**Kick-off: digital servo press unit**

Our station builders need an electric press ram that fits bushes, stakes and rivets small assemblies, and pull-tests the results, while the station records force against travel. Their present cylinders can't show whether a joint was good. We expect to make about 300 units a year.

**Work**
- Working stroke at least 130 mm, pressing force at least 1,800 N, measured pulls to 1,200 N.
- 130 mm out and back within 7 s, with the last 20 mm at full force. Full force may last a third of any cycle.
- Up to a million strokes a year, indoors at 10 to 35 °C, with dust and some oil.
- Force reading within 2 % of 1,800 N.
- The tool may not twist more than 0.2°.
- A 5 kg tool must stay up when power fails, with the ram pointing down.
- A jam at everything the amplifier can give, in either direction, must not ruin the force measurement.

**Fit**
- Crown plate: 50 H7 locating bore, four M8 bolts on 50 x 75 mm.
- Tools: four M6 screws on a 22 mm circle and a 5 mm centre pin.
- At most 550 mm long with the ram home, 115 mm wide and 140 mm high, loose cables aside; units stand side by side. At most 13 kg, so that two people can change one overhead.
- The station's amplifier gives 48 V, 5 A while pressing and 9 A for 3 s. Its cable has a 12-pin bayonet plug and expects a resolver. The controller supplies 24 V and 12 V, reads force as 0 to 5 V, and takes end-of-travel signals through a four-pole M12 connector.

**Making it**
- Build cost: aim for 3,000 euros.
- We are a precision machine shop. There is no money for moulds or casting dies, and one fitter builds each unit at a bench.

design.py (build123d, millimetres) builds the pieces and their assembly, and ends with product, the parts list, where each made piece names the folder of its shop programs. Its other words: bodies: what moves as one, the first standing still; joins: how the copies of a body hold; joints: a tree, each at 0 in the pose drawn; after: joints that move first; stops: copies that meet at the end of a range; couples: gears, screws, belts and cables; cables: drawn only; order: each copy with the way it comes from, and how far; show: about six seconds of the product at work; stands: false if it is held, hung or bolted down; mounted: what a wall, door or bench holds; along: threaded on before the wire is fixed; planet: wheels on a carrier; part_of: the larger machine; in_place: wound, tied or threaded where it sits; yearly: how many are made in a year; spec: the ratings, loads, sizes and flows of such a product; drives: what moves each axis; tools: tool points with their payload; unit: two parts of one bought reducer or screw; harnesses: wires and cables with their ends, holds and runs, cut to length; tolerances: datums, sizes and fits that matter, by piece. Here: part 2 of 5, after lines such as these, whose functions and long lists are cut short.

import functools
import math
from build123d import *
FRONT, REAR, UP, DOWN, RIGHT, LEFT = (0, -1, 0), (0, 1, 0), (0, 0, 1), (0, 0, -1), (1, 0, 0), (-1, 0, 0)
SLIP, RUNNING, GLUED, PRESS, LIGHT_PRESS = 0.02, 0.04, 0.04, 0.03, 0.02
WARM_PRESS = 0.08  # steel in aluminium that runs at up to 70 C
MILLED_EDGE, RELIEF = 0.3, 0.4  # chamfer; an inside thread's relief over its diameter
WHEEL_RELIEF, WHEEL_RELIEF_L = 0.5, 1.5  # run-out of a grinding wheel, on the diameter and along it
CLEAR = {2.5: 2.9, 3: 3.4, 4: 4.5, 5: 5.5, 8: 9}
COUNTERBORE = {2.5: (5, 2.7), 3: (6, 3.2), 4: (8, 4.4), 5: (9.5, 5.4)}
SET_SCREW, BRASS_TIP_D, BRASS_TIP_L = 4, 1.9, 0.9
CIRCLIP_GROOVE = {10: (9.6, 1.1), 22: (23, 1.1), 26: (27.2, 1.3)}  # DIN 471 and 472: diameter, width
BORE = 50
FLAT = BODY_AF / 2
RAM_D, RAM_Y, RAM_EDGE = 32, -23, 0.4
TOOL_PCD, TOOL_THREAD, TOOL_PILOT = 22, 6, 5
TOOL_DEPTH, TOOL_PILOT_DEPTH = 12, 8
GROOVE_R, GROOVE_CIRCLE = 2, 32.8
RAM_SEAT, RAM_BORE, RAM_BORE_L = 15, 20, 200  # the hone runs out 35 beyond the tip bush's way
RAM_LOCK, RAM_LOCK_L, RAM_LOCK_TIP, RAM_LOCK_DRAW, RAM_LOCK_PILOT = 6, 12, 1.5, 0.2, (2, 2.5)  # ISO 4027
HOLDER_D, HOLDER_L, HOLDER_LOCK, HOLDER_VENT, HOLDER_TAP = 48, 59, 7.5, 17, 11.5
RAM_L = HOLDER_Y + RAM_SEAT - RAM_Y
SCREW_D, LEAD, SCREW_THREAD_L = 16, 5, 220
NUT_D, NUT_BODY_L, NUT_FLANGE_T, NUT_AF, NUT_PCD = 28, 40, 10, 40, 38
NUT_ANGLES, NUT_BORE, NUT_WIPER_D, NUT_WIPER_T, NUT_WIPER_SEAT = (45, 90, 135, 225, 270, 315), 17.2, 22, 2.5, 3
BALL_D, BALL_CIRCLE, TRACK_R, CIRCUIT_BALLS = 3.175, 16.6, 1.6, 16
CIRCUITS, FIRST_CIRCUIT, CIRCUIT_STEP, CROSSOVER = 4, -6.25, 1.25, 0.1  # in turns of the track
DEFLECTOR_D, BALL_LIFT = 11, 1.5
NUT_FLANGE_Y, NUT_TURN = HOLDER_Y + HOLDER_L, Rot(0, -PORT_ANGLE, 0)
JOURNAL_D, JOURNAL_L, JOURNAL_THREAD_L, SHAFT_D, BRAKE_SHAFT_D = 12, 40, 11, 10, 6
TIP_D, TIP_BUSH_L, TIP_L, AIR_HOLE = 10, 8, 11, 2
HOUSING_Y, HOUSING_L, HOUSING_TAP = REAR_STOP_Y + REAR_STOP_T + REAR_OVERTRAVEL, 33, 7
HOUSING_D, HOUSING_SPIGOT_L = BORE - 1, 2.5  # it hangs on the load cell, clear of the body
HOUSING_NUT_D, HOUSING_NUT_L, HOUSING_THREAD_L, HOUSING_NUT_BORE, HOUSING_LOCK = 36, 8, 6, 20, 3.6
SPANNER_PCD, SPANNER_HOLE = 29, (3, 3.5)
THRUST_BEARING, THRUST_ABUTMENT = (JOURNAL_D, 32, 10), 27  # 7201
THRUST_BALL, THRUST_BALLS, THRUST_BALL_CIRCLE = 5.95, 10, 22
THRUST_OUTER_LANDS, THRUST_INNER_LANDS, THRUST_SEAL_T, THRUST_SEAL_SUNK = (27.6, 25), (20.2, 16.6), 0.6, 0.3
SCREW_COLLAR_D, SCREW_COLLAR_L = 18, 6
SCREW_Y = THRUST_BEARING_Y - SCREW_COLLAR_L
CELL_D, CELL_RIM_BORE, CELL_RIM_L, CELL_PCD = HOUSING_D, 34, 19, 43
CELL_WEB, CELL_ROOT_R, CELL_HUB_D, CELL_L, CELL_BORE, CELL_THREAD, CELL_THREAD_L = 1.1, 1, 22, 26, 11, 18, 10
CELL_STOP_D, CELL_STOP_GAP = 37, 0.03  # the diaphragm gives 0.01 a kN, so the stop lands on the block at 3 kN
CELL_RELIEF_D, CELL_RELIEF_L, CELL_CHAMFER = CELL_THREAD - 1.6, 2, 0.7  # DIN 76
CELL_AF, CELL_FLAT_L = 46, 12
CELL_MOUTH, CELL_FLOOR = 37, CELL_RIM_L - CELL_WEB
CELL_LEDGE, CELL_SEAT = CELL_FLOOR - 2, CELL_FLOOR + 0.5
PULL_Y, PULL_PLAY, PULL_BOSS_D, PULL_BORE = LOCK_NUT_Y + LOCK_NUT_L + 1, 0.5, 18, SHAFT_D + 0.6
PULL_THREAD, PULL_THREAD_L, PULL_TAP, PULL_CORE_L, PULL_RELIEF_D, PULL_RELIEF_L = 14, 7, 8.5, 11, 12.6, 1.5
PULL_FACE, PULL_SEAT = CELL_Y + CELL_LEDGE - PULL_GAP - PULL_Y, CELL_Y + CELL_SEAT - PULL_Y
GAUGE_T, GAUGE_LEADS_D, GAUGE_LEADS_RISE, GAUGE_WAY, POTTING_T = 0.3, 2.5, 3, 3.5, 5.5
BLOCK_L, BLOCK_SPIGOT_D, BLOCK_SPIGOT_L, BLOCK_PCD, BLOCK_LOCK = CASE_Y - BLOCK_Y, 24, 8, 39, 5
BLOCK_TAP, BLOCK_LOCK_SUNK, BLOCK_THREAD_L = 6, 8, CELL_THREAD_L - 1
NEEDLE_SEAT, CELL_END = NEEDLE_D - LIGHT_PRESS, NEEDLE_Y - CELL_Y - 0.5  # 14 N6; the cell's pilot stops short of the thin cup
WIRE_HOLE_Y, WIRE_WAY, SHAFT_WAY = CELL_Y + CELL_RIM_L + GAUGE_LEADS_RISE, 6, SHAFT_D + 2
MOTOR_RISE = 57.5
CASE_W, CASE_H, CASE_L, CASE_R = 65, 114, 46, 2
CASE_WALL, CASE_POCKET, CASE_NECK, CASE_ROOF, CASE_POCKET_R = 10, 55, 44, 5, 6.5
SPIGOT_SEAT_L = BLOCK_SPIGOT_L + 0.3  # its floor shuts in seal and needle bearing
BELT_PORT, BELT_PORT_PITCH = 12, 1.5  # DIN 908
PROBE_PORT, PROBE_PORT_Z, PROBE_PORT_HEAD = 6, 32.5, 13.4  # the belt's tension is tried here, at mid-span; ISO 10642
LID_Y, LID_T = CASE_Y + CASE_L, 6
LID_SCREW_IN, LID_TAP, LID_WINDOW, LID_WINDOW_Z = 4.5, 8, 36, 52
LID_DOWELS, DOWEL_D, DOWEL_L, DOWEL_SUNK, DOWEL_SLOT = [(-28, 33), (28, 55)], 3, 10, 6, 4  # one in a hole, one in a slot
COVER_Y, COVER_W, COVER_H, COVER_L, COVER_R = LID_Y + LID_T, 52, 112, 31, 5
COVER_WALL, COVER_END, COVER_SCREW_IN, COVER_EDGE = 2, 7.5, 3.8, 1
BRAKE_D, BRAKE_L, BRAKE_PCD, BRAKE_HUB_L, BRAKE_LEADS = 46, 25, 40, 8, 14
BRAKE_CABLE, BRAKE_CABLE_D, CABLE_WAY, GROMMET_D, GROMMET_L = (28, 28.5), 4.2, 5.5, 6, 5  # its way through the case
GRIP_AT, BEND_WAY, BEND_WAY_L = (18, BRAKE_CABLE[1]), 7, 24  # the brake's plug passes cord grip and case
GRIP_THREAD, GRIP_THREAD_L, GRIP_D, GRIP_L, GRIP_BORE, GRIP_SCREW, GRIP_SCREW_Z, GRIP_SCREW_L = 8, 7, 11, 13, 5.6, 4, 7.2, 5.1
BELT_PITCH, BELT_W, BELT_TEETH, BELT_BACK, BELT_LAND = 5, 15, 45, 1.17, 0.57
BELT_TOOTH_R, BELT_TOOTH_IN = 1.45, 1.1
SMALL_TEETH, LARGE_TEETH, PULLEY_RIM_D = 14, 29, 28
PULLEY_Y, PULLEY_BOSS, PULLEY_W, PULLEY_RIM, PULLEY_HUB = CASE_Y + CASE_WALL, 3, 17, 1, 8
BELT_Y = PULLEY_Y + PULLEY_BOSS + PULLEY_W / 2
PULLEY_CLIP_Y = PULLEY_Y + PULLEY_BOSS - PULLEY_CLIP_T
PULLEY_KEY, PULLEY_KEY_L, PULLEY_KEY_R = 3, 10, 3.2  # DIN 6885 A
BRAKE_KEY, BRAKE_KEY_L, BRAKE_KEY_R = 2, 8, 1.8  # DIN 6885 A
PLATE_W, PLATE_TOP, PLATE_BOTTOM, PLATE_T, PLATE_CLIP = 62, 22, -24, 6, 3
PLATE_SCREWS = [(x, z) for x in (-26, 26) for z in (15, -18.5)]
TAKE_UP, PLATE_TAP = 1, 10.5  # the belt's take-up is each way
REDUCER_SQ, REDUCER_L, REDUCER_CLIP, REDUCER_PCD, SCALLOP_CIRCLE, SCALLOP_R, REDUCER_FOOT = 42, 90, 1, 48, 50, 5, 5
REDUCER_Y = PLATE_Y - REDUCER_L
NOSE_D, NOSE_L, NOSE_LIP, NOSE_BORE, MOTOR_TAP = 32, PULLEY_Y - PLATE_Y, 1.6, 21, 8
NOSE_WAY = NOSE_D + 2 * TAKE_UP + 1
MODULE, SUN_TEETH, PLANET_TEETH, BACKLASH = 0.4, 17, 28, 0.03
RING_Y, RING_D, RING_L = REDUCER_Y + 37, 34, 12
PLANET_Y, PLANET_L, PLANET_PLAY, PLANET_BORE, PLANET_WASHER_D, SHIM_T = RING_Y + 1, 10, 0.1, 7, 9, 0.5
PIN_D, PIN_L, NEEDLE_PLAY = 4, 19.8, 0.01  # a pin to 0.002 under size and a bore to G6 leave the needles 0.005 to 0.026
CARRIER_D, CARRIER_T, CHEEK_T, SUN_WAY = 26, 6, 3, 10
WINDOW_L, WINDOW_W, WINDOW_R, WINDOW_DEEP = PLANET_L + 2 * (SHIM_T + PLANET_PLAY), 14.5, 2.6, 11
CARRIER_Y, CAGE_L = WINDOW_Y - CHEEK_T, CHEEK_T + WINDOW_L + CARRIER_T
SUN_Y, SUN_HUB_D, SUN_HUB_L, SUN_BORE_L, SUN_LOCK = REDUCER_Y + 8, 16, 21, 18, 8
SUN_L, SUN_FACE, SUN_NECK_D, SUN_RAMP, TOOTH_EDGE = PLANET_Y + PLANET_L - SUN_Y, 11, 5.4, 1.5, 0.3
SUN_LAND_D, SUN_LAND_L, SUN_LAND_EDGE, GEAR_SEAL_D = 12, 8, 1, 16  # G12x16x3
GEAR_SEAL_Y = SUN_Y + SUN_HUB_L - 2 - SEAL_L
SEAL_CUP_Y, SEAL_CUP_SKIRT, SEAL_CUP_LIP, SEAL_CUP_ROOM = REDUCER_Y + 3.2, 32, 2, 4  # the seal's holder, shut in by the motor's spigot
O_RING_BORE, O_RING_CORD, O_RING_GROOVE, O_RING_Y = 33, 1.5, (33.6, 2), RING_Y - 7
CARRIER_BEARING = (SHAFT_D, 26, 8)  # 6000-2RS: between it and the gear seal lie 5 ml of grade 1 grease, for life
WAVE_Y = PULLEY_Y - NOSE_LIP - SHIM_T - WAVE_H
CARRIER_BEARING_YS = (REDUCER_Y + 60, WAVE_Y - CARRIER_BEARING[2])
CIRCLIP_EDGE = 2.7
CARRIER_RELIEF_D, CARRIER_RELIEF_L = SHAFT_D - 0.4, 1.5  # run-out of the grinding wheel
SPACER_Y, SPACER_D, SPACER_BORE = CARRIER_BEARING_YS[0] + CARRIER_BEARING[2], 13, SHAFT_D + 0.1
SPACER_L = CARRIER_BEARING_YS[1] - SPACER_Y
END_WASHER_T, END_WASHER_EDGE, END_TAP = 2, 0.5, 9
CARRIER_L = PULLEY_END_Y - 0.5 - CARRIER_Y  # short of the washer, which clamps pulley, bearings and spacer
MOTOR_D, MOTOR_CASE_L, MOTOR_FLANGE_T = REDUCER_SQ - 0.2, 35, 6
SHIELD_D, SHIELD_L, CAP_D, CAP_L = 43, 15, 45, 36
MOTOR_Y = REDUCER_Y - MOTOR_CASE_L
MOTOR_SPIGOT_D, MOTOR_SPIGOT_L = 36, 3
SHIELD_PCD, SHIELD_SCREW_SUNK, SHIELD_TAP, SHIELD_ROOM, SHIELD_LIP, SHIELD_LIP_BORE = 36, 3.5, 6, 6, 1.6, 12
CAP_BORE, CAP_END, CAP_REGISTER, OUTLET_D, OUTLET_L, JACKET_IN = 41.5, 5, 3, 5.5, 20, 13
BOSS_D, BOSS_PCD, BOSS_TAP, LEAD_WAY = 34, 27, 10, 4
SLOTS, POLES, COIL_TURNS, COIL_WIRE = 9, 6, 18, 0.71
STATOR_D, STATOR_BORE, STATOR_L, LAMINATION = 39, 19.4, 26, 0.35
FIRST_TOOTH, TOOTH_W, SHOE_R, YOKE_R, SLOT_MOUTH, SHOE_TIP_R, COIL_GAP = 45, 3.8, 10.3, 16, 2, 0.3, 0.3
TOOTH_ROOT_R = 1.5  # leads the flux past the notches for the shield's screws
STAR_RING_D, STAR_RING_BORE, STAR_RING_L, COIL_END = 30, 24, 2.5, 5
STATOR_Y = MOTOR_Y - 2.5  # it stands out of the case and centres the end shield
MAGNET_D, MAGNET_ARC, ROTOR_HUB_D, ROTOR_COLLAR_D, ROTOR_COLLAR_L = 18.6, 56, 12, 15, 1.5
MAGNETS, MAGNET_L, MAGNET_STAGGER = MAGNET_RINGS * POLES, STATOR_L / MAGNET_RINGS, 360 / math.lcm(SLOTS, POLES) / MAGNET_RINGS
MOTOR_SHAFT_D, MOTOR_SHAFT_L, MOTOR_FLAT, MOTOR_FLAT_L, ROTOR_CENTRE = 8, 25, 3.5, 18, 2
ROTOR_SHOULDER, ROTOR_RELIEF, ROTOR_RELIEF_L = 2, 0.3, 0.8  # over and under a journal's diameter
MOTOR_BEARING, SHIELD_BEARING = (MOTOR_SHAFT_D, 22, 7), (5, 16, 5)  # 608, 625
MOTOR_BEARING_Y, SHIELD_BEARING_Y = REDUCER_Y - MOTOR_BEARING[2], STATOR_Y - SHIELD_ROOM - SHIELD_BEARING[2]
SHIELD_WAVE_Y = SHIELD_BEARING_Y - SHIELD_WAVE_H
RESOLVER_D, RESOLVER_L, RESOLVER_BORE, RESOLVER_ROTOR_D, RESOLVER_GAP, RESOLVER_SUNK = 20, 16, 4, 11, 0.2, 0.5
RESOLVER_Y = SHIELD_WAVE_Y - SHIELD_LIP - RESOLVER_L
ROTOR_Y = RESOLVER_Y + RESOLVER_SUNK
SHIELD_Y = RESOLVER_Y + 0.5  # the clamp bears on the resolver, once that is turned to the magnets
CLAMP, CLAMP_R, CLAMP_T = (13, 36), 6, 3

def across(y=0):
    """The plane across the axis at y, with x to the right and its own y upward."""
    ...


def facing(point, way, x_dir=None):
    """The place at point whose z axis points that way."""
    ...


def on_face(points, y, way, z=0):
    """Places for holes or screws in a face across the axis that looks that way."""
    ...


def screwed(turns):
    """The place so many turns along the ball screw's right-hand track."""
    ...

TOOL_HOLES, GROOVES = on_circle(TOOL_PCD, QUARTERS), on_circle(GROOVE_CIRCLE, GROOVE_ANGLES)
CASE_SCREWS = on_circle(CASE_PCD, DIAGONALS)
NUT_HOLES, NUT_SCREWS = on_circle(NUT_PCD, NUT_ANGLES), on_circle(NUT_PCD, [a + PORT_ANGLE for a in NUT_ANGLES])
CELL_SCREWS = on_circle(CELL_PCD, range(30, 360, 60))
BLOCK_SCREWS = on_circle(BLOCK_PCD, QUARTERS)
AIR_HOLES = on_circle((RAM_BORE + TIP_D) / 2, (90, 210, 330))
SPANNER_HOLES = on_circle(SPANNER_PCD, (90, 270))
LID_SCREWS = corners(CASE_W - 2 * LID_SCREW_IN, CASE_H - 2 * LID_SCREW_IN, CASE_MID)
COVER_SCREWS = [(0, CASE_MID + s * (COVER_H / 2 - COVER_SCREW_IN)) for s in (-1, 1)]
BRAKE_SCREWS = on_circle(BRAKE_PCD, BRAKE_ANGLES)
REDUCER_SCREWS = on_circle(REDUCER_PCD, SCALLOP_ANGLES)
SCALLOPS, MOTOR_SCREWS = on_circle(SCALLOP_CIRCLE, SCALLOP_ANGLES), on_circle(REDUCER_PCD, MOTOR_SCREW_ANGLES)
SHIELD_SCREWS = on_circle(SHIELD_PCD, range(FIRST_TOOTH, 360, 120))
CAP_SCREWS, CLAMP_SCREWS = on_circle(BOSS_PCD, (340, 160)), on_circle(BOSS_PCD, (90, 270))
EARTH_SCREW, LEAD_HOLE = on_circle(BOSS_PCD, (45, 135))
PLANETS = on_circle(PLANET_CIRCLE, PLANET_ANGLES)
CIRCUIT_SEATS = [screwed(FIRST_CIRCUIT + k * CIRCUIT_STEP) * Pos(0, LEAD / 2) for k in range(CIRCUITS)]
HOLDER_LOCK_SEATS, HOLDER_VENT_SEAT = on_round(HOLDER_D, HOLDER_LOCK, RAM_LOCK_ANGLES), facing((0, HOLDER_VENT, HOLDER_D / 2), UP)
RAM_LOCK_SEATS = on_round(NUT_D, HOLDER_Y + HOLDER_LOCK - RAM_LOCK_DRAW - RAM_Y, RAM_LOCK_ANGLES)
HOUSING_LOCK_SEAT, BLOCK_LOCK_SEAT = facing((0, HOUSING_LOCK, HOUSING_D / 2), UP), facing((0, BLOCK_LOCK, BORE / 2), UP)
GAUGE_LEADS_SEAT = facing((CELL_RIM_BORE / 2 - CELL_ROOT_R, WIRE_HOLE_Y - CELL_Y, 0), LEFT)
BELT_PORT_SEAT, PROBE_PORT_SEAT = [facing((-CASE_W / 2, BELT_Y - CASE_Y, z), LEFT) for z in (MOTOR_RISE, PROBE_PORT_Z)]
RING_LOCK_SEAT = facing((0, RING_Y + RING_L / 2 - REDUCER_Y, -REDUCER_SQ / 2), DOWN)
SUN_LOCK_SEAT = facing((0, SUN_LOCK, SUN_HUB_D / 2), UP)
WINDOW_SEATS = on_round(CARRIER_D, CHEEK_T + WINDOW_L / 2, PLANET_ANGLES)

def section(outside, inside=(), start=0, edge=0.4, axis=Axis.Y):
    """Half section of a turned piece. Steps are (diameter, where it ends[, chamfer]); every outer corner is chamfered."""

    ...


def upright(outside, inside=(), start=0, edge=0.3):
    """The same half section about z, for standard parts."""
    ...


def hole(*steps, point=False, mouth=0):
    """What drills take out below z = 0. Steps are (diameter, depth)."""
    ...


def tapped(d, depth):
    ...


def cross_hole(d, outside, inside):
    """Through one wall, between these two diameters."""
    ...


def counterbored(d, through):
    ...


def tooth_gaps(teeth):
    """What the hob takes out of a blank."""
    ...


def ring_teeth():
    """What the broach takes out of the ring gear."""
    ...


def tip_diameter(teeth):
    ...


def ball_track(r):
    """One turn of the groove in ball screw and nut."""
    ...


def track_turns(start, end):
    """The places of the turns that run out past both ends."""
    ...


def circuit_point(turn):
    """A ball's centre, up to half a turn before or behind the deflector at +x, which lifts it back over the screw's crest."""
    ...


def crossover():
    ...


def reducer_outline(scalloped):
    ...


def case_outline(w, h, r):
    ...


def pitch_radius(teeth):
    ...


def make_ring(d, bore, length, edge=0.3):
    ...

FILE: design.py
# Ram and screw


def make_ram():
    """A length of the hardened and ground shaft that comes with the spline nut."""
    with BuildPart() as ram:
        revolve(section([(RAM_D, RAM_L - RAM_SEAT), (NUT_D - SLIP, RAM_L)], edge=RAM_EDGE), Axis.Y)
        with BuildSketch(across()):
            with Locations(*GROOVES):
                Circle(GROOVE_R)
        extrude(amount=RAM_L, dir=REAR, mode=Mode.SUBTRACT)
        with Locations(facing((0, RAM_L, 0), REAR)):
            add(hole((RAM_BORE, RAM_BORE_L), point=True, mouth=0.8), mode=Mode.SUBTRACT)
        with Locations(*RAM_LOCK_SEATS):
            add(hole(RAM_LOCK_PILOT, point=True, mouth=(RAM_LOCK - RAM_LOCK_PILOT[0]) / 2), mode=Mode.SUBTRACT)
        with Locations(facing((0, 0, 0), FRONT)):
            add(hole((TOOL_PILOT, TOOL_PILOT_DEPTH), point=True), mode=Mode.SUBTRACT)
        with Locations(*on_face(TOOL_HOLES, 0, FRONT)):
            add(tapped(TOOL_THREAD, TOOL_DEPTH), mode=Mode.SUBTRACT)
    return ram.part


def make_nut_holder():
    """One bore centres ram and ball nut. Three cone screws in the ram's countersinks draw its shoulder tight and carry the nut's torque."""
    with BuildPart() as holder:
        revolve(section([(HOLDER_D, HOLDER_L)], [(NUT_D, HOLDER_L)]), Axis.Y)
        with Locations(*on_face(NUT_SCREWS, HOLDER_L, REAR)):
            add(tapped(5, HOLDER_TAP), mode=Mode.SUBTRACT)
        with Locations(*HOLDER_LOCK_SEATS):
            add(cross_hole(RAM_LOCK, HOLDER_D, NUT_D), mode=Mode.SUBTRACT)
        with Locations(HOLDER_VENT_SEAT):  # the ram's bore breathes here as the screw draws out
            add(cross_hole(AIR_HOLE, HOLDER_D, NUT_D), mode=Mode.SUBTRACT)
    return holder.part


def make_ball_screw():
    """Its origin is the shoulder at the thread's rear end."""
    tip, nut, groove = -SCREW_THREAD_L - TIP_BUSH_L, NUT_FLANGE_Y - SCREW_Y, PULLEY_CLIP_Y - SCREW_Y
    groove_d, groove_w = CIRCLIP_GROOVE[SHAFT_D]
    with BuildPart() as screw:
        steps = [(TIP_D, tip - 1.05, 0), (8, tip), (TIP_D, -SCREW_THREAD_L, 0), (SCREW_D, 0), (JOURNAL_D, JOURNAL_L)]
        steps += [(SHAFT_D, groove, 0), (groove_d, groove + groove_w), (SHAFT_D, LID_Y - 2 - SCREW_Y), (BRAKE_SHAFT_D, COVER_Y + BRAKE_HUB_L + 2 - SCREW_Y)]
        revolve(section(steps, start=-SCREW_THREAD_L - TIP_L), Axis.Y)
        with Locations(*[Pos(0, nut) * NUT_TURN * turn for turn in track_turns(-SCREW_THREAD_L - nut, LEAD - nut)]):
            add(ball_track(TRACK_R), mode=Mode.SUBTRACT)
        for y, r, length, w in ((BELT_Y, PULLEY_KEY_R, PULLEY_KEY_L, PULLEY_KEY), (COVER_Y + BRAKE_HUB_L / 2, BRAKE_KEY_R, BRAKE_KEY_L, BRAKE_KEY)):
            with BuildSketch(facing((0, y - SCREW_Y, r), UP, REAR)):
                SlotOverall(length, w)
            extrude(amount=w, mode=Mode.SUBTRACT)
    return screw.part


def make_ball_nut():
    """Its origin is the flange's seating face. A flat looks toward the switches, so that they see neither flange nor screws."""
    inside = [(NUT_WIPER_D, NUT_WIPER_SEAT - NUT_BODY_L), (NUT_BORE, NUT_FLANGE_T - NUT_WIPER_SEAT, 0), (NUT_WIPER_D, NUT_FLANGE_T)]
    with BuildPart() as nut:
        revolve(section([(NUT_D - SLIP, 0), (HOLDER_D, NUT_FLANGE_T)], inside, start=-NUT_BODY_L), Axis.Y)
        Box(NUT_AF, 2 * NUT_BODY_L, 2 * HOLDER_D, mode=Mode.INTERSECT)
        with Locations(*on_face(NUT_HOLES, NUT_FLANGE_T, REAR)):
            add(hole((CLEAR[5], NUT_FLANGE_T)), mode=Mode.SUBTRACT)
        with Locations(*track_turns(-NUT_BODY_L, NUT_FLANGE_T)):
            add(ball_track(TRACK_R), mode=Mode.SUBTRACT)
        with Locations(*CIRCUIT_SEATS):
            add(facing((NUT_D / 2, 0, 0), RIGHT) * cross_hole(DEFLECTOR_D, NUT_D, SCREW_D - 1), mode=Mode.SUBTRACT)
            add(crossover(), mode=Mode.SUBTRACT)
        with Locations(facing((NUT_AF / 2, NUT_FLANGE_T / 2, 0), RIGHT)):
            add(hole((5, 5), (2, 13)), mode=Mode.SUBTRACT)  # grease way
    return nut.part


def make_ball_deflector():
    with BuildPart() as deflector:
        revolve(section([(NUT_D - 0.2, LEAD * 2)], [(NUT_BORE, LEAD * 2)], start=-LEAD * 2), Axis.Y)
        with BuildSketch(Plane.YZ):
            Circle(DEFLECTOR_D / 2)
        extrude(amount=NUT_D, mode=Mode.INTERSECT)
        add(crossover(), mode=Mode.SUBTRACT)
        with Locations(*[circuit_point(side * CROSSOVER) for side in (-1, 1)]):
            Sphere(TRACK_R + 0.2, mode=Mode.SUBTRACT)
    return deflector.part


def make_balls(d, centres):
    with BuildPart() as balls:
        with Locations(*centres):
            Sphere(d / 2)
    return balls.part


def make_nut_balls():
    return make_balls(BALL_D, [circuit_point(k / CIRCUIT_BALLS - 0.5) for k in range(CIRCUIT_BALLS)])


def make_nut_wiper():
    """Its lip runs in the screw's groove."""
    with BuildPart() as wiper:
        add(make_ring(NUT_WIPER_D, SCREW_D + 0.2, NUT_WIPER_T, edge=0))
        with Locations(screwed(-0.75), screwed(0.25)):
            add(ball_track(TRACK_R - 0.1))
        revolve(section([(NUT_D, NUT_WIPER_T)]), Axis.Y, mode=Mode.INTERSECT)
    return wiper.part


def make_tip_bush():
    with BuildPart() as bush:
        revolve(section([(RAM_BORE - 0.15, TIP_BUSH_L)], [(TIP_D + 0.05, TIP_BUSH_L)]), Axis.Y)
        with BuildSketch(across()):  # air passes as the ram moves
            with Locations(*AIR_HOLES):
                Circle(AIR_HOLE / 2)
        extrude(amount=TIP_BUSH_L, dir=REAR, mode=Mode.SUBTRACT)
    return bush.part


# Thrust path


def make_bearing_housing():
    """Its spigot centres it in the load cell's cup."""
    d, w = THRUST_BEARING[1:]
    end = HOUSING_L + HOUSING_SPIGOT_L
    with BuildPart() as housing:
        inside = [(HOUSING_NUT_D, HOUSING_THREAD_L), (HOUSING_NUT_D + RELIEF, HOUSING_NUT_L), (d, HOUSING_NUT_L + 2 * w), (THRUST_ABUTMENT, end)]
        revolve(section([(HOUSING_D, HOUSING_L), (CELL_MOUTH - SLIP, end)], inside), Axis.Y)
        with Locations(*on_face(CELL_SCREWS, HOUSING_L, REAR)):
            add(tapped(3, HOUSING_TAP), mode=Mode.SUBTRACT)
        with Locations(HOUSING_LOCK_SEAT):
            add(cross_hole(SET_SCREW, HOUSING_D, HOUSING_NUT_D), mode=Mode.SUBTRACT)
    return housing.part


def make_housing_nut():
    d = THRUST_BEARING[1]
    with BuildPart() as nut:
        outside = [(HOUSING_NUT_D, HOUSING_THREAD_L, 0.7), (d - 0.4, HOUSING_NUT_L)]
        revolve(section(outside, [(HOUSING_NUT_BORE, HOUSING_NUT_L - 1), (THRUST_ABUTMENT, HOUSING_NUT_L)], edge=0.3), Axis.Y)
        with Locations(*on_face(SPANNER_HOLES, 0, FRONT)):
            add(hole(SPANNER_HOLE, point=True), mode=Mode.SUBTRACT)
    return nut.part


@functools.cache
def make_thrust_ring(outer):
    """The inner ring's high shoulder is at z = 0 and the outer ring's on the far side, where the pair meets back to back."""
    bore, d, w = THRUST_BEARING
    lands = list(zip(THRUST_OUTER_LANDS if outer else THRUST_INNER_LANDS, (w / 2, w)))
    with BuildPart() as ring:
        revolve(upright([(d, w)], lands) if outer else upright(lands, [(bore, w)]), Axis.Z)
        with Locations((0, 0, w / 2)):
            Torus(THRUST_BALL_CIRCLE / 2, (THRUST_BALL + SLIP) / 2, mode=Mode.SUBTRACT)
    return ring.part


@functools.cache
def make_thrust_balls():
    with BuildPart() as caged:
        with Locations((0, 0, THRUST_BEARING[2] / 2)):
            Cylinder(THRUST_BALL_CIRCLE / 2 + 0.8, THRUST_BALL + 2)
            Cylinder(THRUST_BALL_CIRCLE / 2 - 0.4, THRUST_BALL + 2, mode=Mode.SUBTRACT)
            with PolarLocations(THRUST_BALL_CIRCLE / 2, THRUST_BALLS, 90):
                Sphere(THRUST_BALL / 2)
    return caged.part


@functools.cache
def make_thrust_seals():
    starts = (THRUST_SEAL_SUNK, THRUST_BEARING[2] - THRUST_SEAL_SUNK - THRUST_SEAL_T)
    with BuildPart() as seals:
        for d, lip, start in zip(THRUST_OUTER_LANDS, THRUST_INNER_LANDS, starts):
            revolve(upright([(d, start + THRUST_SEAL_T, 0)], [(lip - 2 * PRESS, start + THRUST_SEAL_T)], start), Axis.Z)
    return seals.part


def make_screw_collar():
    return make_ring(SCREW_COLLAR_D, JOURNAL_D + SLIP, SCREW_COLLAR_L)


def cell_blank(stock=0):
    """The load cell as turned; stock is left for grinding the faces of both stops."""
    outside = [(CELL_D, CELL_RIM_L), (CELL_STOP_D, CELL_L + stock, 0), (CELL_RELIEF_D, CELL_L + CELL_RELIEF_L),
               (CELL_THREAD, CELL_L + CELL_THREAD_L, CELL_CHAMFER), (NEEDLE_SEAT - SLIP, CELL_END)]
    inside = [(CELL_MOUTH, CELL_LEDGE - stock, 0.5), (CELL_RIM_BORE, CELL_FLOOR, 0.2), (PULL_BOSS_D + PULL_PLAY, CELL_SEAT - stock, 0),
              (PULL_THREAD, CELL_SEAT + PULL_TAP), (PULL_THREAD - 1, CELL_SEAT + PULL_CORE_L, 0), (CELL_BORE, CELL_END)]
    with BuildPart() as blank:
        revolve(section(outside, inside, edge=0.3), Axis.Y)
        floor = blank.edges().filter_by_position(Axis.Y, CELL_FLOOR - 0.1, CELL_FLOOR + 0.1)
        fillet(floor.filter_by(GeomType.CIRCLE).sort_by(SortBy.RADIUS)[-1], CELL_ROOT_R)
    return blank.part


def gauge_well(depth):
    """The ring between the load cell's hub and its stop, from the diaphragm up."""
    with BuildPart() as well:
        revolve(section([(CELL_RIM_BORE, CELL_RIM_L + depth)], [(CELL_HUB_D, CELL_RIM_L + depth)], CELL_RIM_L, edge=0), Axis.Y)
        fillet(well.edges().group_by(Axis.Y)[0], CELL_ROOT_R)
    return well.part


def gauge_way(d):
    """Outward through the stop."""
    return GAUGE_LEADS_SEAT * hole((d, (CELL_STOP_D - CELL_RIM_BORE) / 2 + 1.5 * CELL_ROOT_R))


def make_load_cell():
    """A cup whose floor is the measuring diaphragm, on a threaded and piloted hub. The collar round the gauge is the stop in pressing."""
    with BuildPart() as cell:
        add(cell_blank())
        add(gauge_well(CELL_L), mode=Mode.SUBTRACT)
        with BuildSketch(across(CELL_L)):
            Circle(CELL_D / 2)
            Circle((CELL_RIM_BORE + CELL_HUB_D) / 4, mode=Mode.SUBTRACT)
        extrude(amount=CELL_STOP_GAP, dir=FRONT, mode=Mode.SUBTRACT)
        add(gauge_way(GAUGE_WAY), mode=Mode.SUBTRACT)
        with BuildSketch(across(CELL_RIM_L)):  # flats for a spanner
            with PolarLocations(CELL_AF / 2, 2):
                Rectangle(CELL_D, CELL_D, align=(Align.MIN, Align.CENTER))
        extrude(amount=CELL_FLAT_L, dir=FRONT, mode=Mode.SUBTRACT)
        with Locations(*on_face(CELL_SCREWS, 0, FRONT)):
            add(hole((CLEAR[3], CELL_RIM_L)), mode=Mode.SUBTRACT)
    return cell.part


def make_pull_stop(stock=0):
    """A flanged hollow screw in the load cell's hub. When the ram pulls too hard, the cup's ledge lands on it and the load passes the diaphragm by."""
    end = PULL_SEAT + PULL_THREAD_L
    outside = [(CELL_MOUTH - PULL_PLAY, PULL_FACE + stock), (PULL_BOSS_D, PULL_SEAT + stock), (PULL_RELIEF_D, PULL_SEAT + PULL_RELIEF_L), (PULL_THREAD, end, CELL_CHAMFER)]
    with BuildPart() as stop:
        revolve(section(outside, [(PULL_BORE, end)], edge=0.3), Axis.Y)
        with Locations(*on_face(SPANNER_HOLES, 0, FRONT)):
            add(hole(SPANNER_HOLE, point=True), mode=Mode.SUBTRACT)
    return stop.part


def make_gauge():
    """The foil, and its leads as far as they lie in the potting; it shares the load cell's origin."""
    top = CELL_RIM_L + GAUGE_T
    with BuildPart() as gauge:
        revolve(section([(CELL_RIM_BORE - 2 * CELL_ROOT_R, top)], [(CELL_HUB_D + 2 * CELL_ROOT_R, top)], CELL_RIM_L, edge=0), Axis.Y)
        with BuildSketch(GAUGE_LEADS_SEAT):
            Circle(GAUGE_LEADS_D / 2)
        revolve(axis=Axis((GAUGE_LEADS_SEAT.position.X, CELL_RIM_L, 0), UP), revolution_arc=90)
    return gauge.part


def make_gauge_potting():
    """Soft polyurethane keeps damp and oil off the gauge and beds its leads where they leave; it shares the load cell's origin."""
    with BuildPart() as potting:
        add(gauge_well(POTTING_T))
        add(gauge_way(GAUGE_WAY))
        add([make_gauge(), gauge_way(GAUGE_LEADS_D)], mode=Mode.SUBTRACT)
    return potting.part


def make_thrust_block():
    """One bore takes the load cell's pilot and the needle bearing."""
    end = BLOCK_L + BLOCK_SPIGOT_L
    with BuildPart() as block:
        inside = [(CELL_THREAD, BLOCK_THREAD_L), (CELL_THREAD + RELIEF, BLOCK_THREAD_L + CELL_RELIEF_L), (NEEDLE_SEAT, end, 0.3)]
        revolve(section([(BORE - SLIP, BLOCK_L), (BLOCK_SPIGOT_D - SLIP, end)], inside), Axis.Y)
        with Locations(*on_face(BLOCK_SCREWS, BLOCK_L, REAR)):
            add(tapped(4, BLOCK_TAP), mode=Mode.SUBTRACT)
        with Locations(BLOCK_LOCK_SEAT):
            add(hole((CLEAR[SET_SCREW], BLOCK_LOCK_SUNK), (SET_SCREW, BORE / 2)), mode=Mode.SUBTRACT)
    return block.part


# Drive case, belt and brake


def belt_room():
    with BuildSketch() as room:
        RectangleRounded(CASE_POCKET, CASE_POCKET, CASE_POCKET_R)
        RectangleRounded(CASE_NECK, CASE_H - FLAT - CASE_ROOF, CASE_POCKET_R, align=(Align.CENTER, Align.MIN))
        fillet([v for v in room.vertices() if abs(abs(v.X) - CASE_NECK / 2) < 0.01 and 0 < v.Y < CASE_POCKET / 2], CASE_R)
    return room.sketch


def bend_way():
    """Here the brake's cable bends inward to its grip, behind the belt."""
    with BuildSketch() as way:
        with Locations(GRIP_AT):
            SlotCenterToCenter(2 * (BRAKE_CABLE[0] - GRIP_AT[0]) + GROMMET_D - BEND_WAY, BEND_WAY)
    return way.sketch


def make_drive_case():
    with BuildPart() as case:
        extrude(across() * case_outline(CASE_W, CASE_H, CASE_R), CASE_L, dir=REAR)
        chamfer(case.edges().filter_by(Plane.XZ), MILLED_EDGE)
        extrude(across(CASE_WALL) * belt_room(), CASE_L, dir=REAR, mode=Mode.SUBTRACT)
        with Locations(facing((0, 0, 0), FRONT)):
            add(hole((BLOCK_SPIGOT_D, SPIGOT_SEAT_L), (SHAFT_WAY, CASE_WALL), mouth=MILLED_EDGE), mode=Mode.SUBTRACT)
        with Locations(facing((0, 0, MOTOR_RISE), FRONT)):
            add(hole((NOSE_WAY, CASE_WALL), mouth=MILLED_EDGE), mode=Mode.SUBTRACT)
        for points, d in ((CASE_SCREWS, 5), (BLOCK_SCREWS, 4)):
            with Locations(*on_face(points, CASE_WALL, REAR)):
                add(counterbored(d, CASE_WALL), mode=Mode.SUBTRACT)
        with Locations(*on_face(PLATE_SCREWS, 0, FRONT, MOTOR_RISE)):
            add(tapped(4, PLATE_TAP), mode=Mode.SUBTRACT)
        with Locations(*on_face(LID_SCREWS, CASE_L, REAR)):
            add(tapped(3, LID_TAP), mode=Mode.SUBTRACT)
        with Locations(*on_face(LID_DOWELS, CASE_L, REAR)):
            add(hole((DOWEL_D - LIGHT_PRESS, DOWEL_SUNK + 1), point=True), mode=Mode.SUBTRACT)
        with Locations(*on_face([BRAKE_CABLE], 0, FRONT)):
            add(hole((GROMMET_D, GROMMET_L + 1), (CABLE_WAY, CASE_L)), mode=Mode.SUBTRACT)
        extrude(across(CASE_L) * bend_way(), BEND_WAY_L, dir=FRONT, mode=Mode.SUBTRACT)
        with Locations(BELT_PORT_SEAT):
            add(hole((BELT_PORT, (CASE_W - CASE_NECK) / 2)), mode=Mode.SUBTRACT)
        with Locations(PROBE_PORT_SEAT):
            add(hole((PROBE_PORT, (CASE_W - CASE_NECK) / 2), mouth=(PROBE_PORT_HEAD - PROBE_PORT) / 2), mode=Mode.SUBTRACT)
    return case.part


def make_case_lid():
    """Steel, since the brake's disc rubs on it. The dowels centre the brake; the window shows how the belt tracks."""
    (x0, z0), (x1, z1) = LID_DOWELS
    holes = [([(0, 0)], SHAFT_WAY), ([(0, LID_WINDOW_Z)], LID_WINDOW), ([GRIP_AT], GRIP_THREAD), (BRAKE_SCREWS, 3), (COVER_SCREWS, 4)]
    with BuildPart() as lid:
        extrude(across() * case_outline(CASE_W, CASE_H, CASE_R), LID_T, dir=REAR)
        chamfer(lid.edges().filter_by(Plane.XZ), MILLED_EDGE)
        with BuildSketch(across()):
            for points, d in holes:
                with Locations(*points):
                    Circle(d / 2)
            with Locations((x0, z0)):
                Circle((DOWEL_D + SLIP) / 2)
            with Locations((x1, z1)):
                SlotOverall(DOWEL_SLOT, DOWEL_D + RUNNING, rotation=math.degrees(math.atan2(z1 - z0, x1 - x0)))
        extrude(amount=LID_T, dir=REAR, mode=Mode.SUBTRACT)
        with Locations(*on_face(LID_SCREWS, LID_T, REAR)):
            add(counterbored(3, LID_T), mode=Mode.SUBTRACT)
    return lid.part


def make_brake_cover():
    with BuildPart() as cover:
        extrude(across() * case_outline(COVER_W, COVER_H, COVER_R), COVER_L, dir=REAR)
        chamfer(cover.edges().group_by(Axis.Y)[-1], COVER_EDGE)
        room = case_outline(COVER_W - 2 * COVER_WALL, COVER_H - 2 * COVER_END, CASE_POCKET_R)
        extrude(across() * room, COVER_L - COVER_WALL, dir=REAR, mode=Mode.SUBTRACT)
        with Locations(*on_face(COVER_SCREWS, 0, FRONT)):
            add(hole((CLEAR[4], COVER_L)), mode=Mode.SUBTRACT)
    return cover.part


def make_pulley(teeth, start, front, rear):
    """5M pulley; front and rear are the turned steps before and behind its teeth."""
    r = pitch_radius(teeth)
    steps = [*front, (2 * (r - BELT_LAND), PULLEY_W, 0), *rear]
    with BuildPart() as pulley:
        revolve(section(steps, [(SHAFT_D, steps[-1][1])], start, edge=0.3), Axis.Y)
        with BuildSketch(across()):
            with PolarLocations(r - BELT_TOOTH_IN, teeth, 90):
                Circle(BELT_TOOTH_R + 0.15)
        extrude(amount=PULLEY_W, dir=REAR, mode=Mode.SUBTRACT)
        Box(PULLEY_KEY, 4 * PULLEY_W, SHAFT_D / 2 + 1.4, align=(Align.CENTER, Align.CENTER, Align.MIN), mode=Mode.SUBTRACT)
    return pulley.part


def make_motor_pulley():
    """It is open at the rear, where the belt slides on."""
    return make_pulley(SMALL_TEETH, WAVE_Y - PULLEY_Y - PULLEY_BOSS, [(15, -PULLEY_RIM), (PULLEY_RIM_D, 0)], [])


def make_screw_pulley():
    with BuildPart() as pulley:
        add(make_pulley(LARGE_TEETH, 0, [], [(22, PULLEY_W + PULLEY_HUB)]))
        with Locations(facing((0, PULLEY_W + PULLEY_HUB / 2, 11), UP)):
            add(hole((4, 7)), mode=Mode.SUBTRACT)
    return pulley.part


def belt_point(s):
    """The middle of the tooth that lies s along the belt from the top of the small pulley, down its right run."""
    small, large = pitch_radius(SMALL_TEETH), pitch_radius(LARGE_TEETH)
    wrap = math.acos((large - small) / MOTOR_RISE)
    run = MOTOR_RISE * math.sin(wrap)
    if s > small * wrap + run:
        angle = wrap + (s - small * wrap - run) / large
        return (large - BELT_TOOTH_IN) * math.sin(angle), (large - BELT_TOOTH_IN) * math.cos(angle)
    angle, on = min(s / small, wrap), max(s - small * wrap, 0)
    r = small - BELT_TOOTH_IN
    return r * math.sin(angle) + on * math.cos(angle), MOTOR_RISE + r * math.cos(angle) - on * math.sin(angle)


def loop_outline(lower, upper, rise):
    """What a band encloses round two circles, the smaller one rise above the larger."""
    wrap = math.acos((lower - upper) / rise)
    touch = [(lower * math.sin(wrap), lower * math.cos(wrap)), (upper * math.sin(wrap), rise + upper * math.cos(wrap))]
    other = [(-x, y) for x, y in touch]
    with BuildSketch() as outline:
        with BuildLine():
            Line(*touch)
            ThreePointArc(touch[1], (0, rise + upper), other[1])
            Line(other[1], other[0])
            ThreePointArc(other[0], (0, -lower), touch[0])
        make_face()
    return outline.sketch


def make_belt():
    small, large = pitch_radius(SMALL_TEETH), pitch_radius(LARGE_TEETH)
    right = [belt_point(k * BELT_PITCH) for k in range(BELT_TEETH // 2 + 1)]
    back, land = [loop_outline(large + out, small + out, MOTOR_RISE) for out in (BELT_BACK, -BELT_LAND)]
    with BuildPart() as belt:
        with BuildSketch(across()):
            add(back)
            add(land, mode=Mode.SUBTRACT)
            with Locations(*right, *[(-x, z) for x, z in right[1:]]):
                Circle(BELT_TOOTH_R)
        extrude(amount=BELT_W / 2, both=True)
    return belt.part


def make_brake_body():
    """Coil body, armature and the three sleeves that stand on the lid."""
    with BuildPart() as body:
        revolve(section([(BRAKE_D - 1, 6.5), (BRAKE_D, BRAKE_L)], [(11.5, BRAKE_L - 0.8), (29, BRAKE_L)], start=4), Axis.Y)
        with Locations(*on_face(BRAKE_SCREWS, 0, FRONT)):
            add(hole((4.8, 5)))
            add(hole((3.2, BRAKE_L)), mode=Mode.SUBTRACT)
    return body.part


def make_brake_rotor():
    with BuildPart() as rotor:
        revolve(section([(33, 4), (10.5, BRAKE_HUB_L)], [(BRAKE_SHAFT_D, BRAKE_HUB_L)], edge=0.2), Axis.Y)
        Box(BRAKE_KEY, 2 * BRAKE_HUB_L, BRAKE_SHAFT_D / 2 + 1, align=(Align.CENTER, Align.CENTER, Align.MIN), mode=Mode.SUBTRACT)
    return rotor.part


# Reducer and motor


def make_motor_plate():
    with BuildPart() as plate:
        with BuildSketch(across()) as outline:
            with Locations((0, (PLATE_TOP + PLATE_BOTTOM) / 2)):
                Rectangle(PLATE_W, PLATE_TOP - PLATE_BOTTOM)
            chamfer(outline.vertices(), PLATE_CLIP)
            Circle(NOSE_D / 2, mode=Mode.SUBTRACT)
        extrude(amount=PLATE_T, dir=REAR)
        chamfer(plate.edges().filter_by(Plane.XZ), MILLED_EDGE)
        with BuildSketch(across()):
            with Locations(*PLATE_SCREWS):
                SlotCenterToCenter(2 * TAKE_UP, CLEAR[4], rotation=90)
            with Locations(*REDUCER_SCREWS):
                Circle(2)
        extrude(amount=PLATE_T, dir=REAR, mode=Mode.SUBTRACT)
    return plate.part

def make_reducer_housing():
    """The seats of motor, ring gear and both bearings narrow from the front, so that they are bored in line."""
    end, ring, seat, first = REDUCER_L + NOSE_L, RING_Y - REDUCER_Y, CARRIER_BEARING[1], CARRIER_BEARING_YS[0] - REDUCER_Y
    groove_d, groove_w = CIRCLIP_GROOVE[seat]
    groove = first - groove_w
    inside = [(MOTOR_SPIGOT_D, ring, 0.7), (RING_D, ring + RING_L), (CARRIER_D + 4, groove - CIRCLIP_EDGE), (seat, end - NOSE_LIP), (NOSE_BORE, end)]
    with BuildPart() as housing:
        extrude(across() * reducer_outline(True), REDUCER_L, dir=REAR)
        extrude(across(end) * reducer_outline(False), NOSE_L + REDUCER_FOOT, dir=FRONT)
        revolve(section([(2 * REDUCER_SQ, REDUCER_L), (NOSE_D - SLIP, end)], inside), Axis.Y, mode=Mode.INTERSECT)
        revolve(section([(groove_d, first)], start=groove, edge=0), Axis.Y, mode=Mode.SUBTRACT)
        with Locations(*on_face(MOTOR_SCREWS, 0, FRONT)):
            add(tapped(3, MOTOR_TAP), mode=Mode.SUBTRACT)
        with Locations(*on_face(REDUCER_SCREWS, REDUCER_L, REAR)):
            add(hole((CLEAR[4], REDUCER_FOOT)), mode=Mode.SUBTRACT)
        with Locations(RING_LOCK_SEAT):  # the ring gear's set screw
            add(cross_hole(SET_SCREW, REDUCER_SQ, RING_D), mode=Mode.SUBTRACT)
    return housing.part


def make_ring_gear():
    with BuildPart() as ring:
        revolve(section([(RING_D + WARM_PRESS, RING_L)]), Axis.Y)
        extrude(across() * ring_teeth(), RING_L, dir=REAR, mode=Mode.SUBTRACT)
    return ring.part


def make_seal_holder():
    """It shuts the gears' grease in, close in front of the carrier, and draws out once the motor is off."""
    end, seal, ring = RING_Y - SEAL_CUP_Y, GEAR_SEAL_Y - SEAL_CUP_Y, O_RING_Y - SEAL_CUP_Y
    d, (groove_d, groove_w) = MOTOR_SPIGOT_D - RUNNING, O_RING_GROOVE
    outside = [(d, ring - groove_w / 2, 0.2), (groove_d, ring + groove_w / 2), (d, end, 0.2)]
    inside = [(SEAL_CUP_SKIRT, seal - SEAL_CUP_LIP), (SUN_LAND_D + 1, seal), (GEAR_SEAL_D - LIGHT_PRESS, end - SEAL_CUP_ROOM, 0.5), (CARRIER_D + 2, end)]
    with BuildPart() as holder:
        revolve(section(outside, inside, edge=0.3), Axis.Y)
    return holder.part


def make_sun_gear():
    """The gear seal runs on the ground land behind the hub; the hob runs out in the neck."""
    hub, land, neck, tip = SUN_HUB_D / 2, SUN_LAND_D / 2, SUN_NECK_D / 2, tip_diameter(SUN_TEETH) / 2
    shoulder, teeth_from = SUN_HUB_L - SUN_LAND_L, SUN_L - SUN_FACE
    with BuildPart() as sun:
        with BuildSketch() as half:
            Polygon((0, 0), (hub, 0), (hub, shoulder), (land, shoulder), (land, SUN_HUB_L), (neck, SUN_HUB_L), (neck, teeth_from - SUN_RAMP),
                    (tip, teeth_from), (tip, SUN_L), (0, SUN_L), align=None)
            chamfer([half.vertices().sort_by_distance(at)[0] for at in ((hub, 0), (hub, shoulder), (tip, SUN_L))], TOOTH_EDGE)
            chamfer(half.vertices().sort_by_distance((land, SUN_HUB_L))[0], SUN_LAND_EDGE)
            fillet(half.vertices().sort_by_distance((neck, SUN_HUB_L))[0], 1)
            with Locations((land, shoulder)):
                Rectangle(WHEEL_RELIEF, WHEEL_RELIEF_L, align=(Align.CENTER, Align.MIN), mode=Mode.SUBTRACT)
        revolve(axis=Axis.Y)
        extrude(across(SUN_L) * tooth_gaps(SUN_TEETH), SUN_FACE + SUN_RAMP, dir=FRONT, mode=Mode.SUBTRACT)
        with Locations(facing((0, 0, 0), FRONT)):
            add(hole((MOTOR_SHAFT_D, SUN_BORE_L), point=True, mouth=0.3), mode=Mode.SUBTRACT)
        with Locations(SUN_LOCK_SEAT):
            add(cross_hole(SET_SCREW, SUN_HUB_D, MOTOR_SHAFT_D), mode=Mode.SUBTRACT)
    return sun.part


def make_planet_gear():
    with BuildPart() as planet:
        add(make_ring(tip_diameter(PLANET_TEETH), PLANET_BORE + NEEDLE_PLAY, PLANET_L, TOOTH_EDGE))
        extrude(across() * tooth_gaps(PLANET_TEETH), PLANET_L, dir=REAR, mode=Mode.SUBTRACT)
    return planet.part


@functools.cache
def make_needle_cage():
    """Its needles roll between the hardened pin and the planet's ground bore."""
    return make_ring(PLANET_BORE, PIN_D, PLANET_L, edge=0.2)


def planet_window():
    with BuildSketch() as window:
        RectangleRounded(WINDOW_L, WINDOW_W, WINDOW_R)
    return window.sketch


def make_carrier():
    """Planet cage and output shaft in one. Each pin's hole runs through both cheeks; the planets go in by three windows."""
    shoulder = CARRIER_BEARING_YS[0] - CARRIER_Y
    with BuildPart() as carrier:
        steps = [(CARRIER_D, CAGE_L), (SPACER_D, shoulder), (CARRIER_RELIEF_D, shoulder + CARRIER_RELIEF_L), (SHAFT_D, CARRIER_L)]
        revolve(section(steps, edge=0.3), Axis.Y)
        with Locations(facing((0, 0, 0), FRONT)):
            add(hole((SUN_WAY, CHEEK_T + WINDOW_L + 1), point=True, mouth=0.3), mode=Mode.SUBTRACT)
        with Locations(*on_face(PLANETS, 0, FRONT)):
            add(hole((PIN_D - LIGHT_PRESS, CAGE_L)), mode=Mode.SUBTRACT)
        for seat in WINDOW_SEATS:
            extrude(seat * planet_window(), -WINDOW_DEEP, mode=Mode.SUBTRACT)
        with Locations(facing((0, CARRIER_L, 0), REAR)):
            add(tapped(3, END_TAP), mode=Mode.SUBTRACT)
        with BuildSketch(facing((0, BELT_Y - CARRIER_Y, PULLEY_KEY_R), UP, REAR)):
            SlotOverall(PULLEY_KEY_L, PULLEY_KEY)
        extrude(amount=PULLEY_KEY, mode=Mode.SUBTRACT)
    return carrier.part


def make_bearing_spacer():
    return make_ring(SPACER_D, SPACER_BORE, SPACER_L)


def make_end_washer():
    """It clamps the motor pulley, and is its rear flange."""
    with BuildPart() as washer:
        add(make_ring(PULLEY_RIM_D, CLEAR[3], END_WASHER_T, edge=0))
        chamfer(washer.edges().group_by(Axis.Y)[0].sort_by(SortBy.RADIUS)[-1], END_WASHER_EDGE)
    return washer.part


def make_motor_case():
    flange, end, bearing = MOTOR_CASE_L - MOTOR_FLANGE_T, MOTOR_CASE_L + MOTOR_SPIGOT_L, MOTOR_BEARING_Y - MOTOR_Y
    outside = [(MOTOR_D, flange), (2 * REDUCER_SQ, MOTOR_CASE_L), (MOTOR_SPIGOT_D - SLIP, end)]
    inside = [(STATOR_D, STATOR_Y + STATOR_L - MOTOR_Y), (STATOR_D - 1, bearing, 0), (MOTOR_BEARING[1], end)]
    groove_d, groove_w = CIRCLIP_GROOVE[MOTOR_BEARING[1]]
    with BuildPart() as case:
        revolve(section(outside, inside), Axis.Y)
        revolve(section([(groove_d, MOTOR_CASE_L + groove_w)], start=MOTOR_CASE_L, edge=0), Axis.Y, mode=Mode.SUBTRACT)
        with BuildSketch(across(flange)):
            Circle(2 * REDUCER_SQ)
            add(reducer_outline(True), mode=Mode.SUBTRACT)
        extrude(amount=MOTOR_FLANGE_T, dir=REAR, mode=Mode.SUBTRACT)
        with Locations(*on_face(MOTOR_SCREWS, MOTOR_CASE_L, REAR)):
            add(hole((CLEAR[3], MOTOR_FLANGE_T)), mode=Mode.SUBTRACT)
        with Locations(*on_face(SHIELD_SCREWS, end, REAR)):
            add(hole((COUNTERBORE[2.5][0], MOTOR_SPIGOT_L + SHIELD_SCREW_SUNK), (CLEAR[2.5], end)), mode=Mode.SUBTRACT)
    return case.part


def make_stator_core(stock=0):
    """Nine teeth with shoes; the shield's screws pass in notches behind three of them."""
    between = FIRST_TOOTH + 180 / SLOTS
    with BuildPart() as core:
        with BuildSketch(across()) as sheet:
            Circle((STATOR_D - GLUED) / 2 + stock)
            RegularPolygon(YOKE_R, SLOTS, major_radius=False, rotation=between, mode=Mode.SUBTRACT)
            RegularPolygon(SHOE_R, SLOTS, major_radius=False, rotation=between)
            with PolarLocations(SHOE_R - 1, SLOTS, FIRST_TOOTH):
                Rectangle(YOKE_R - SHOE_R + 2, TOOTH_W, align=(Align.MIN, Align.CENTER))
            fillet([v for v in sheet.vertices(Select.LAST) if math.hypot(v.X, v.Y) > YOKE_R], TOOTH_ROOT_R)
            with PolarLocations(SHOE_R, SLOTS, between):
                Rectangle(2 * SLOT_MOUTH, SLOT_MOUTH, mode=Mode.SUBTRACT)
            fillet([v for v in sheet.vertices(Select.LAST) if math.hypot(v.X, v.Y) > SHOE_R], SHOE_TIP_R)
            Circle(STATOR_BORE / 2 - stock, mode=Mode.SUBTRACT)
            with PolarLocations(STATOR_D / 2, len(SHIELD_SCREWS), FIRST_TOOTH):
                SlotCenterToCenter(STATOR_D - SHIELD_PCD, CLEAR[2.5], mode=Mode.SUBTRACT)
        extrude(amount=STATOR_L, dir=REAR)
    return core.part


def make_stator_winding():
    """A coil round each tooth, and the laced ring that joins them in star; it shares the core's origin."""
    half_pitch = 180 / SLOTS
    build = SHOE_R * math.tan(math.radians(half_pitch)) - (TOOTH_W + COIL_GAP) / 2
    shoe = facing((SHOE_R, STATOR_L / 2, 0), RIGHT)
    with BuildPart() as coil:
        with BuildSketch(shoe):
            RectangleRounded(STATOR_L + 2 * build, TOOTH_W + 2 * build, build)
        extrude(amount=YOKE_R - SHOE_R, taper=-half_pitch)
        with BuildSketch(shoe):
            Rectangle(STATOR_L, TOOTH_W)
        extrude(amount=YOKE_R, mode=Mode.SUBTRACT)
        fillet(coil.edges(Select.LAST).group_by(Axis.X)[-1], TOOTH_ROOT_R)
    with BuildPart() as winding:
        with Locations(*[Rot(0, -FIRST_TOOTH - 2 * k * half_pitch, 0) for k in range(SLOTS)]):
            add(coil.part)
        ring_end = STAR_RING_L - COIL_END
        revolve(section([(STAR_RING_D, ring_end)], [(STAR_RING_BORE, ring_end)], -COIL_END, edge=0.6), Axis.Y)
    return winding.part


def make_motor_shaft():
    """From the resolver's seat to the sun gear's; the magnets are set against the collar."""
    journal, hub, bearing = SHIELD_BEARING[0], STATOR_Y - ROTOR_Y, MOTOR_BEARING_Y - ROTOR_Y
    shoulder, end = hub - SHIELD_ROOM, REDUCER_Y + MOTOR_SHAFT_L - ROTOR_Y
    steps = [(RESOLVER_BORE - SLIP, RESOLVER_L - 2 * RESOLVER_SUNK), (journal, shoulder - ROTOR_RELIEF_L, 0.2), (journal - ROTOR_RELIEF, shoulder),
             (journal + ROTOR_SHOULDER, hub), (ROTOR_HUB_D - GLUED, hub + STATOR_L), (ROTOR_COLLAR_D, hub + STATOR_L + ROTOR_COLLAR_L),
             (MOTOR_SHAFT_D + ROTOR_SHOULDER, bearing), (MOTOR_SHAFT_D - ROTOR_RELIEF, bearing + ROTOR_RELIEF_L),
             (MOTOR_SHAFT_D, end - MOTOR_SHAFT_L), (MOTOR_SHAFT_D - SLIP, end)]
    with BuildPart() as shaft:
        revolve(section(steps, edge=0.3), Axis.Y)
        with Locations(facing((0, 0, 0), FRONT), facing((0, end, 0), REAR)):
            Cone(0, ROTOR_CENTRE / 2, ROTOR_CENTRE * math.cos(math.radians(30)), align=(Align.CENTER, Align.CENTER, Align.MAX), mode=Mode.SUBTRACT)
        with Locations((0, end, MOTOR_FLAT)):
            Box(MOTOR_SHAFT_D, MOTOR_FLAT_L, 1, align=(Align.CENTER, Align.MAX, Align.MIN), mode=Mode.SUBTRACT)
    return shaft.part


def make_rotor_magnet():
    with BuildPart() as magnet:
        revolve(section([(MAGNET_D, MAGNET_L)], [(ROTOR_HUB_D, MAGNET_L, 0.5)], edge=0.2), Axis.Y, MAGNET_ARC)
    return magnet.part


def make_end_shield():
    """Its boss holds the resolver, the earth tag and the cap's screws."""
    end, floor = MOTOR_Y - SHIELD_Y, STATOR_Y - SHIELD_ROOM - SHIELD_Y
    outside = [(BOSS_D, end - SHIELD_L - CAP_REGISTER), (CAP_BORE - RUNNING, end - SHIELD_L), (SHIELD_D, end)]
    inside = [(RESOLVER_D, RESOLVER_Y + RESOLVER_L - SHIELD_Y), (SHIELD_LIP_BORE, SHIELD_WAVE_Y - SHIELD_Y), (SHIELD_BEARING[1], floor), (STATOR_D, end)]
    with BuildPart() as shield:
        revolve(section(outside, inside), Axis.Y)
        with Locations(*on_face(SHIELD_SCREWS, floor, REAR)):
            add(tapped(2.5, SHIELD_TAP), mode=Mode.SUBTRACT)
        with Locations(*on_face([*CAP_SCREWS, *CLAMP_SCREWS, EARTH_SCREW], 0, FRONT)):
            add(tapped(2.5, BOSS_TAP), mode=Mode.SUBTRACT)
        with Locations(*on_face([LEAD_HOLE], 0, FRONT)):
            add(hole((LEAD_WAY, floor), mouth=MILLED_EDGE), mode=Mode.SUBTRACT)
    return shield.part


def make_resolver_stator():
    return make_ring(RESOLVER_D - SLIP, RESOLVER_ROTOR_D + 2 * RESOLVER_GAP, RESOLVER_L, edge=0.4)


def make_resolver_rotor():
    return make_ring(RESOLVER_ROTOR_D, RESOLVER_BORE, RESOLVER_L - 2 * RESOLVER_SUNK, edge=0.1)


def make_resolver_clamp():
    return make_plate(CLAMP, CLAMP_R, CLAMP_T, CLAMP_SCREWS, CLEAR[2.5])
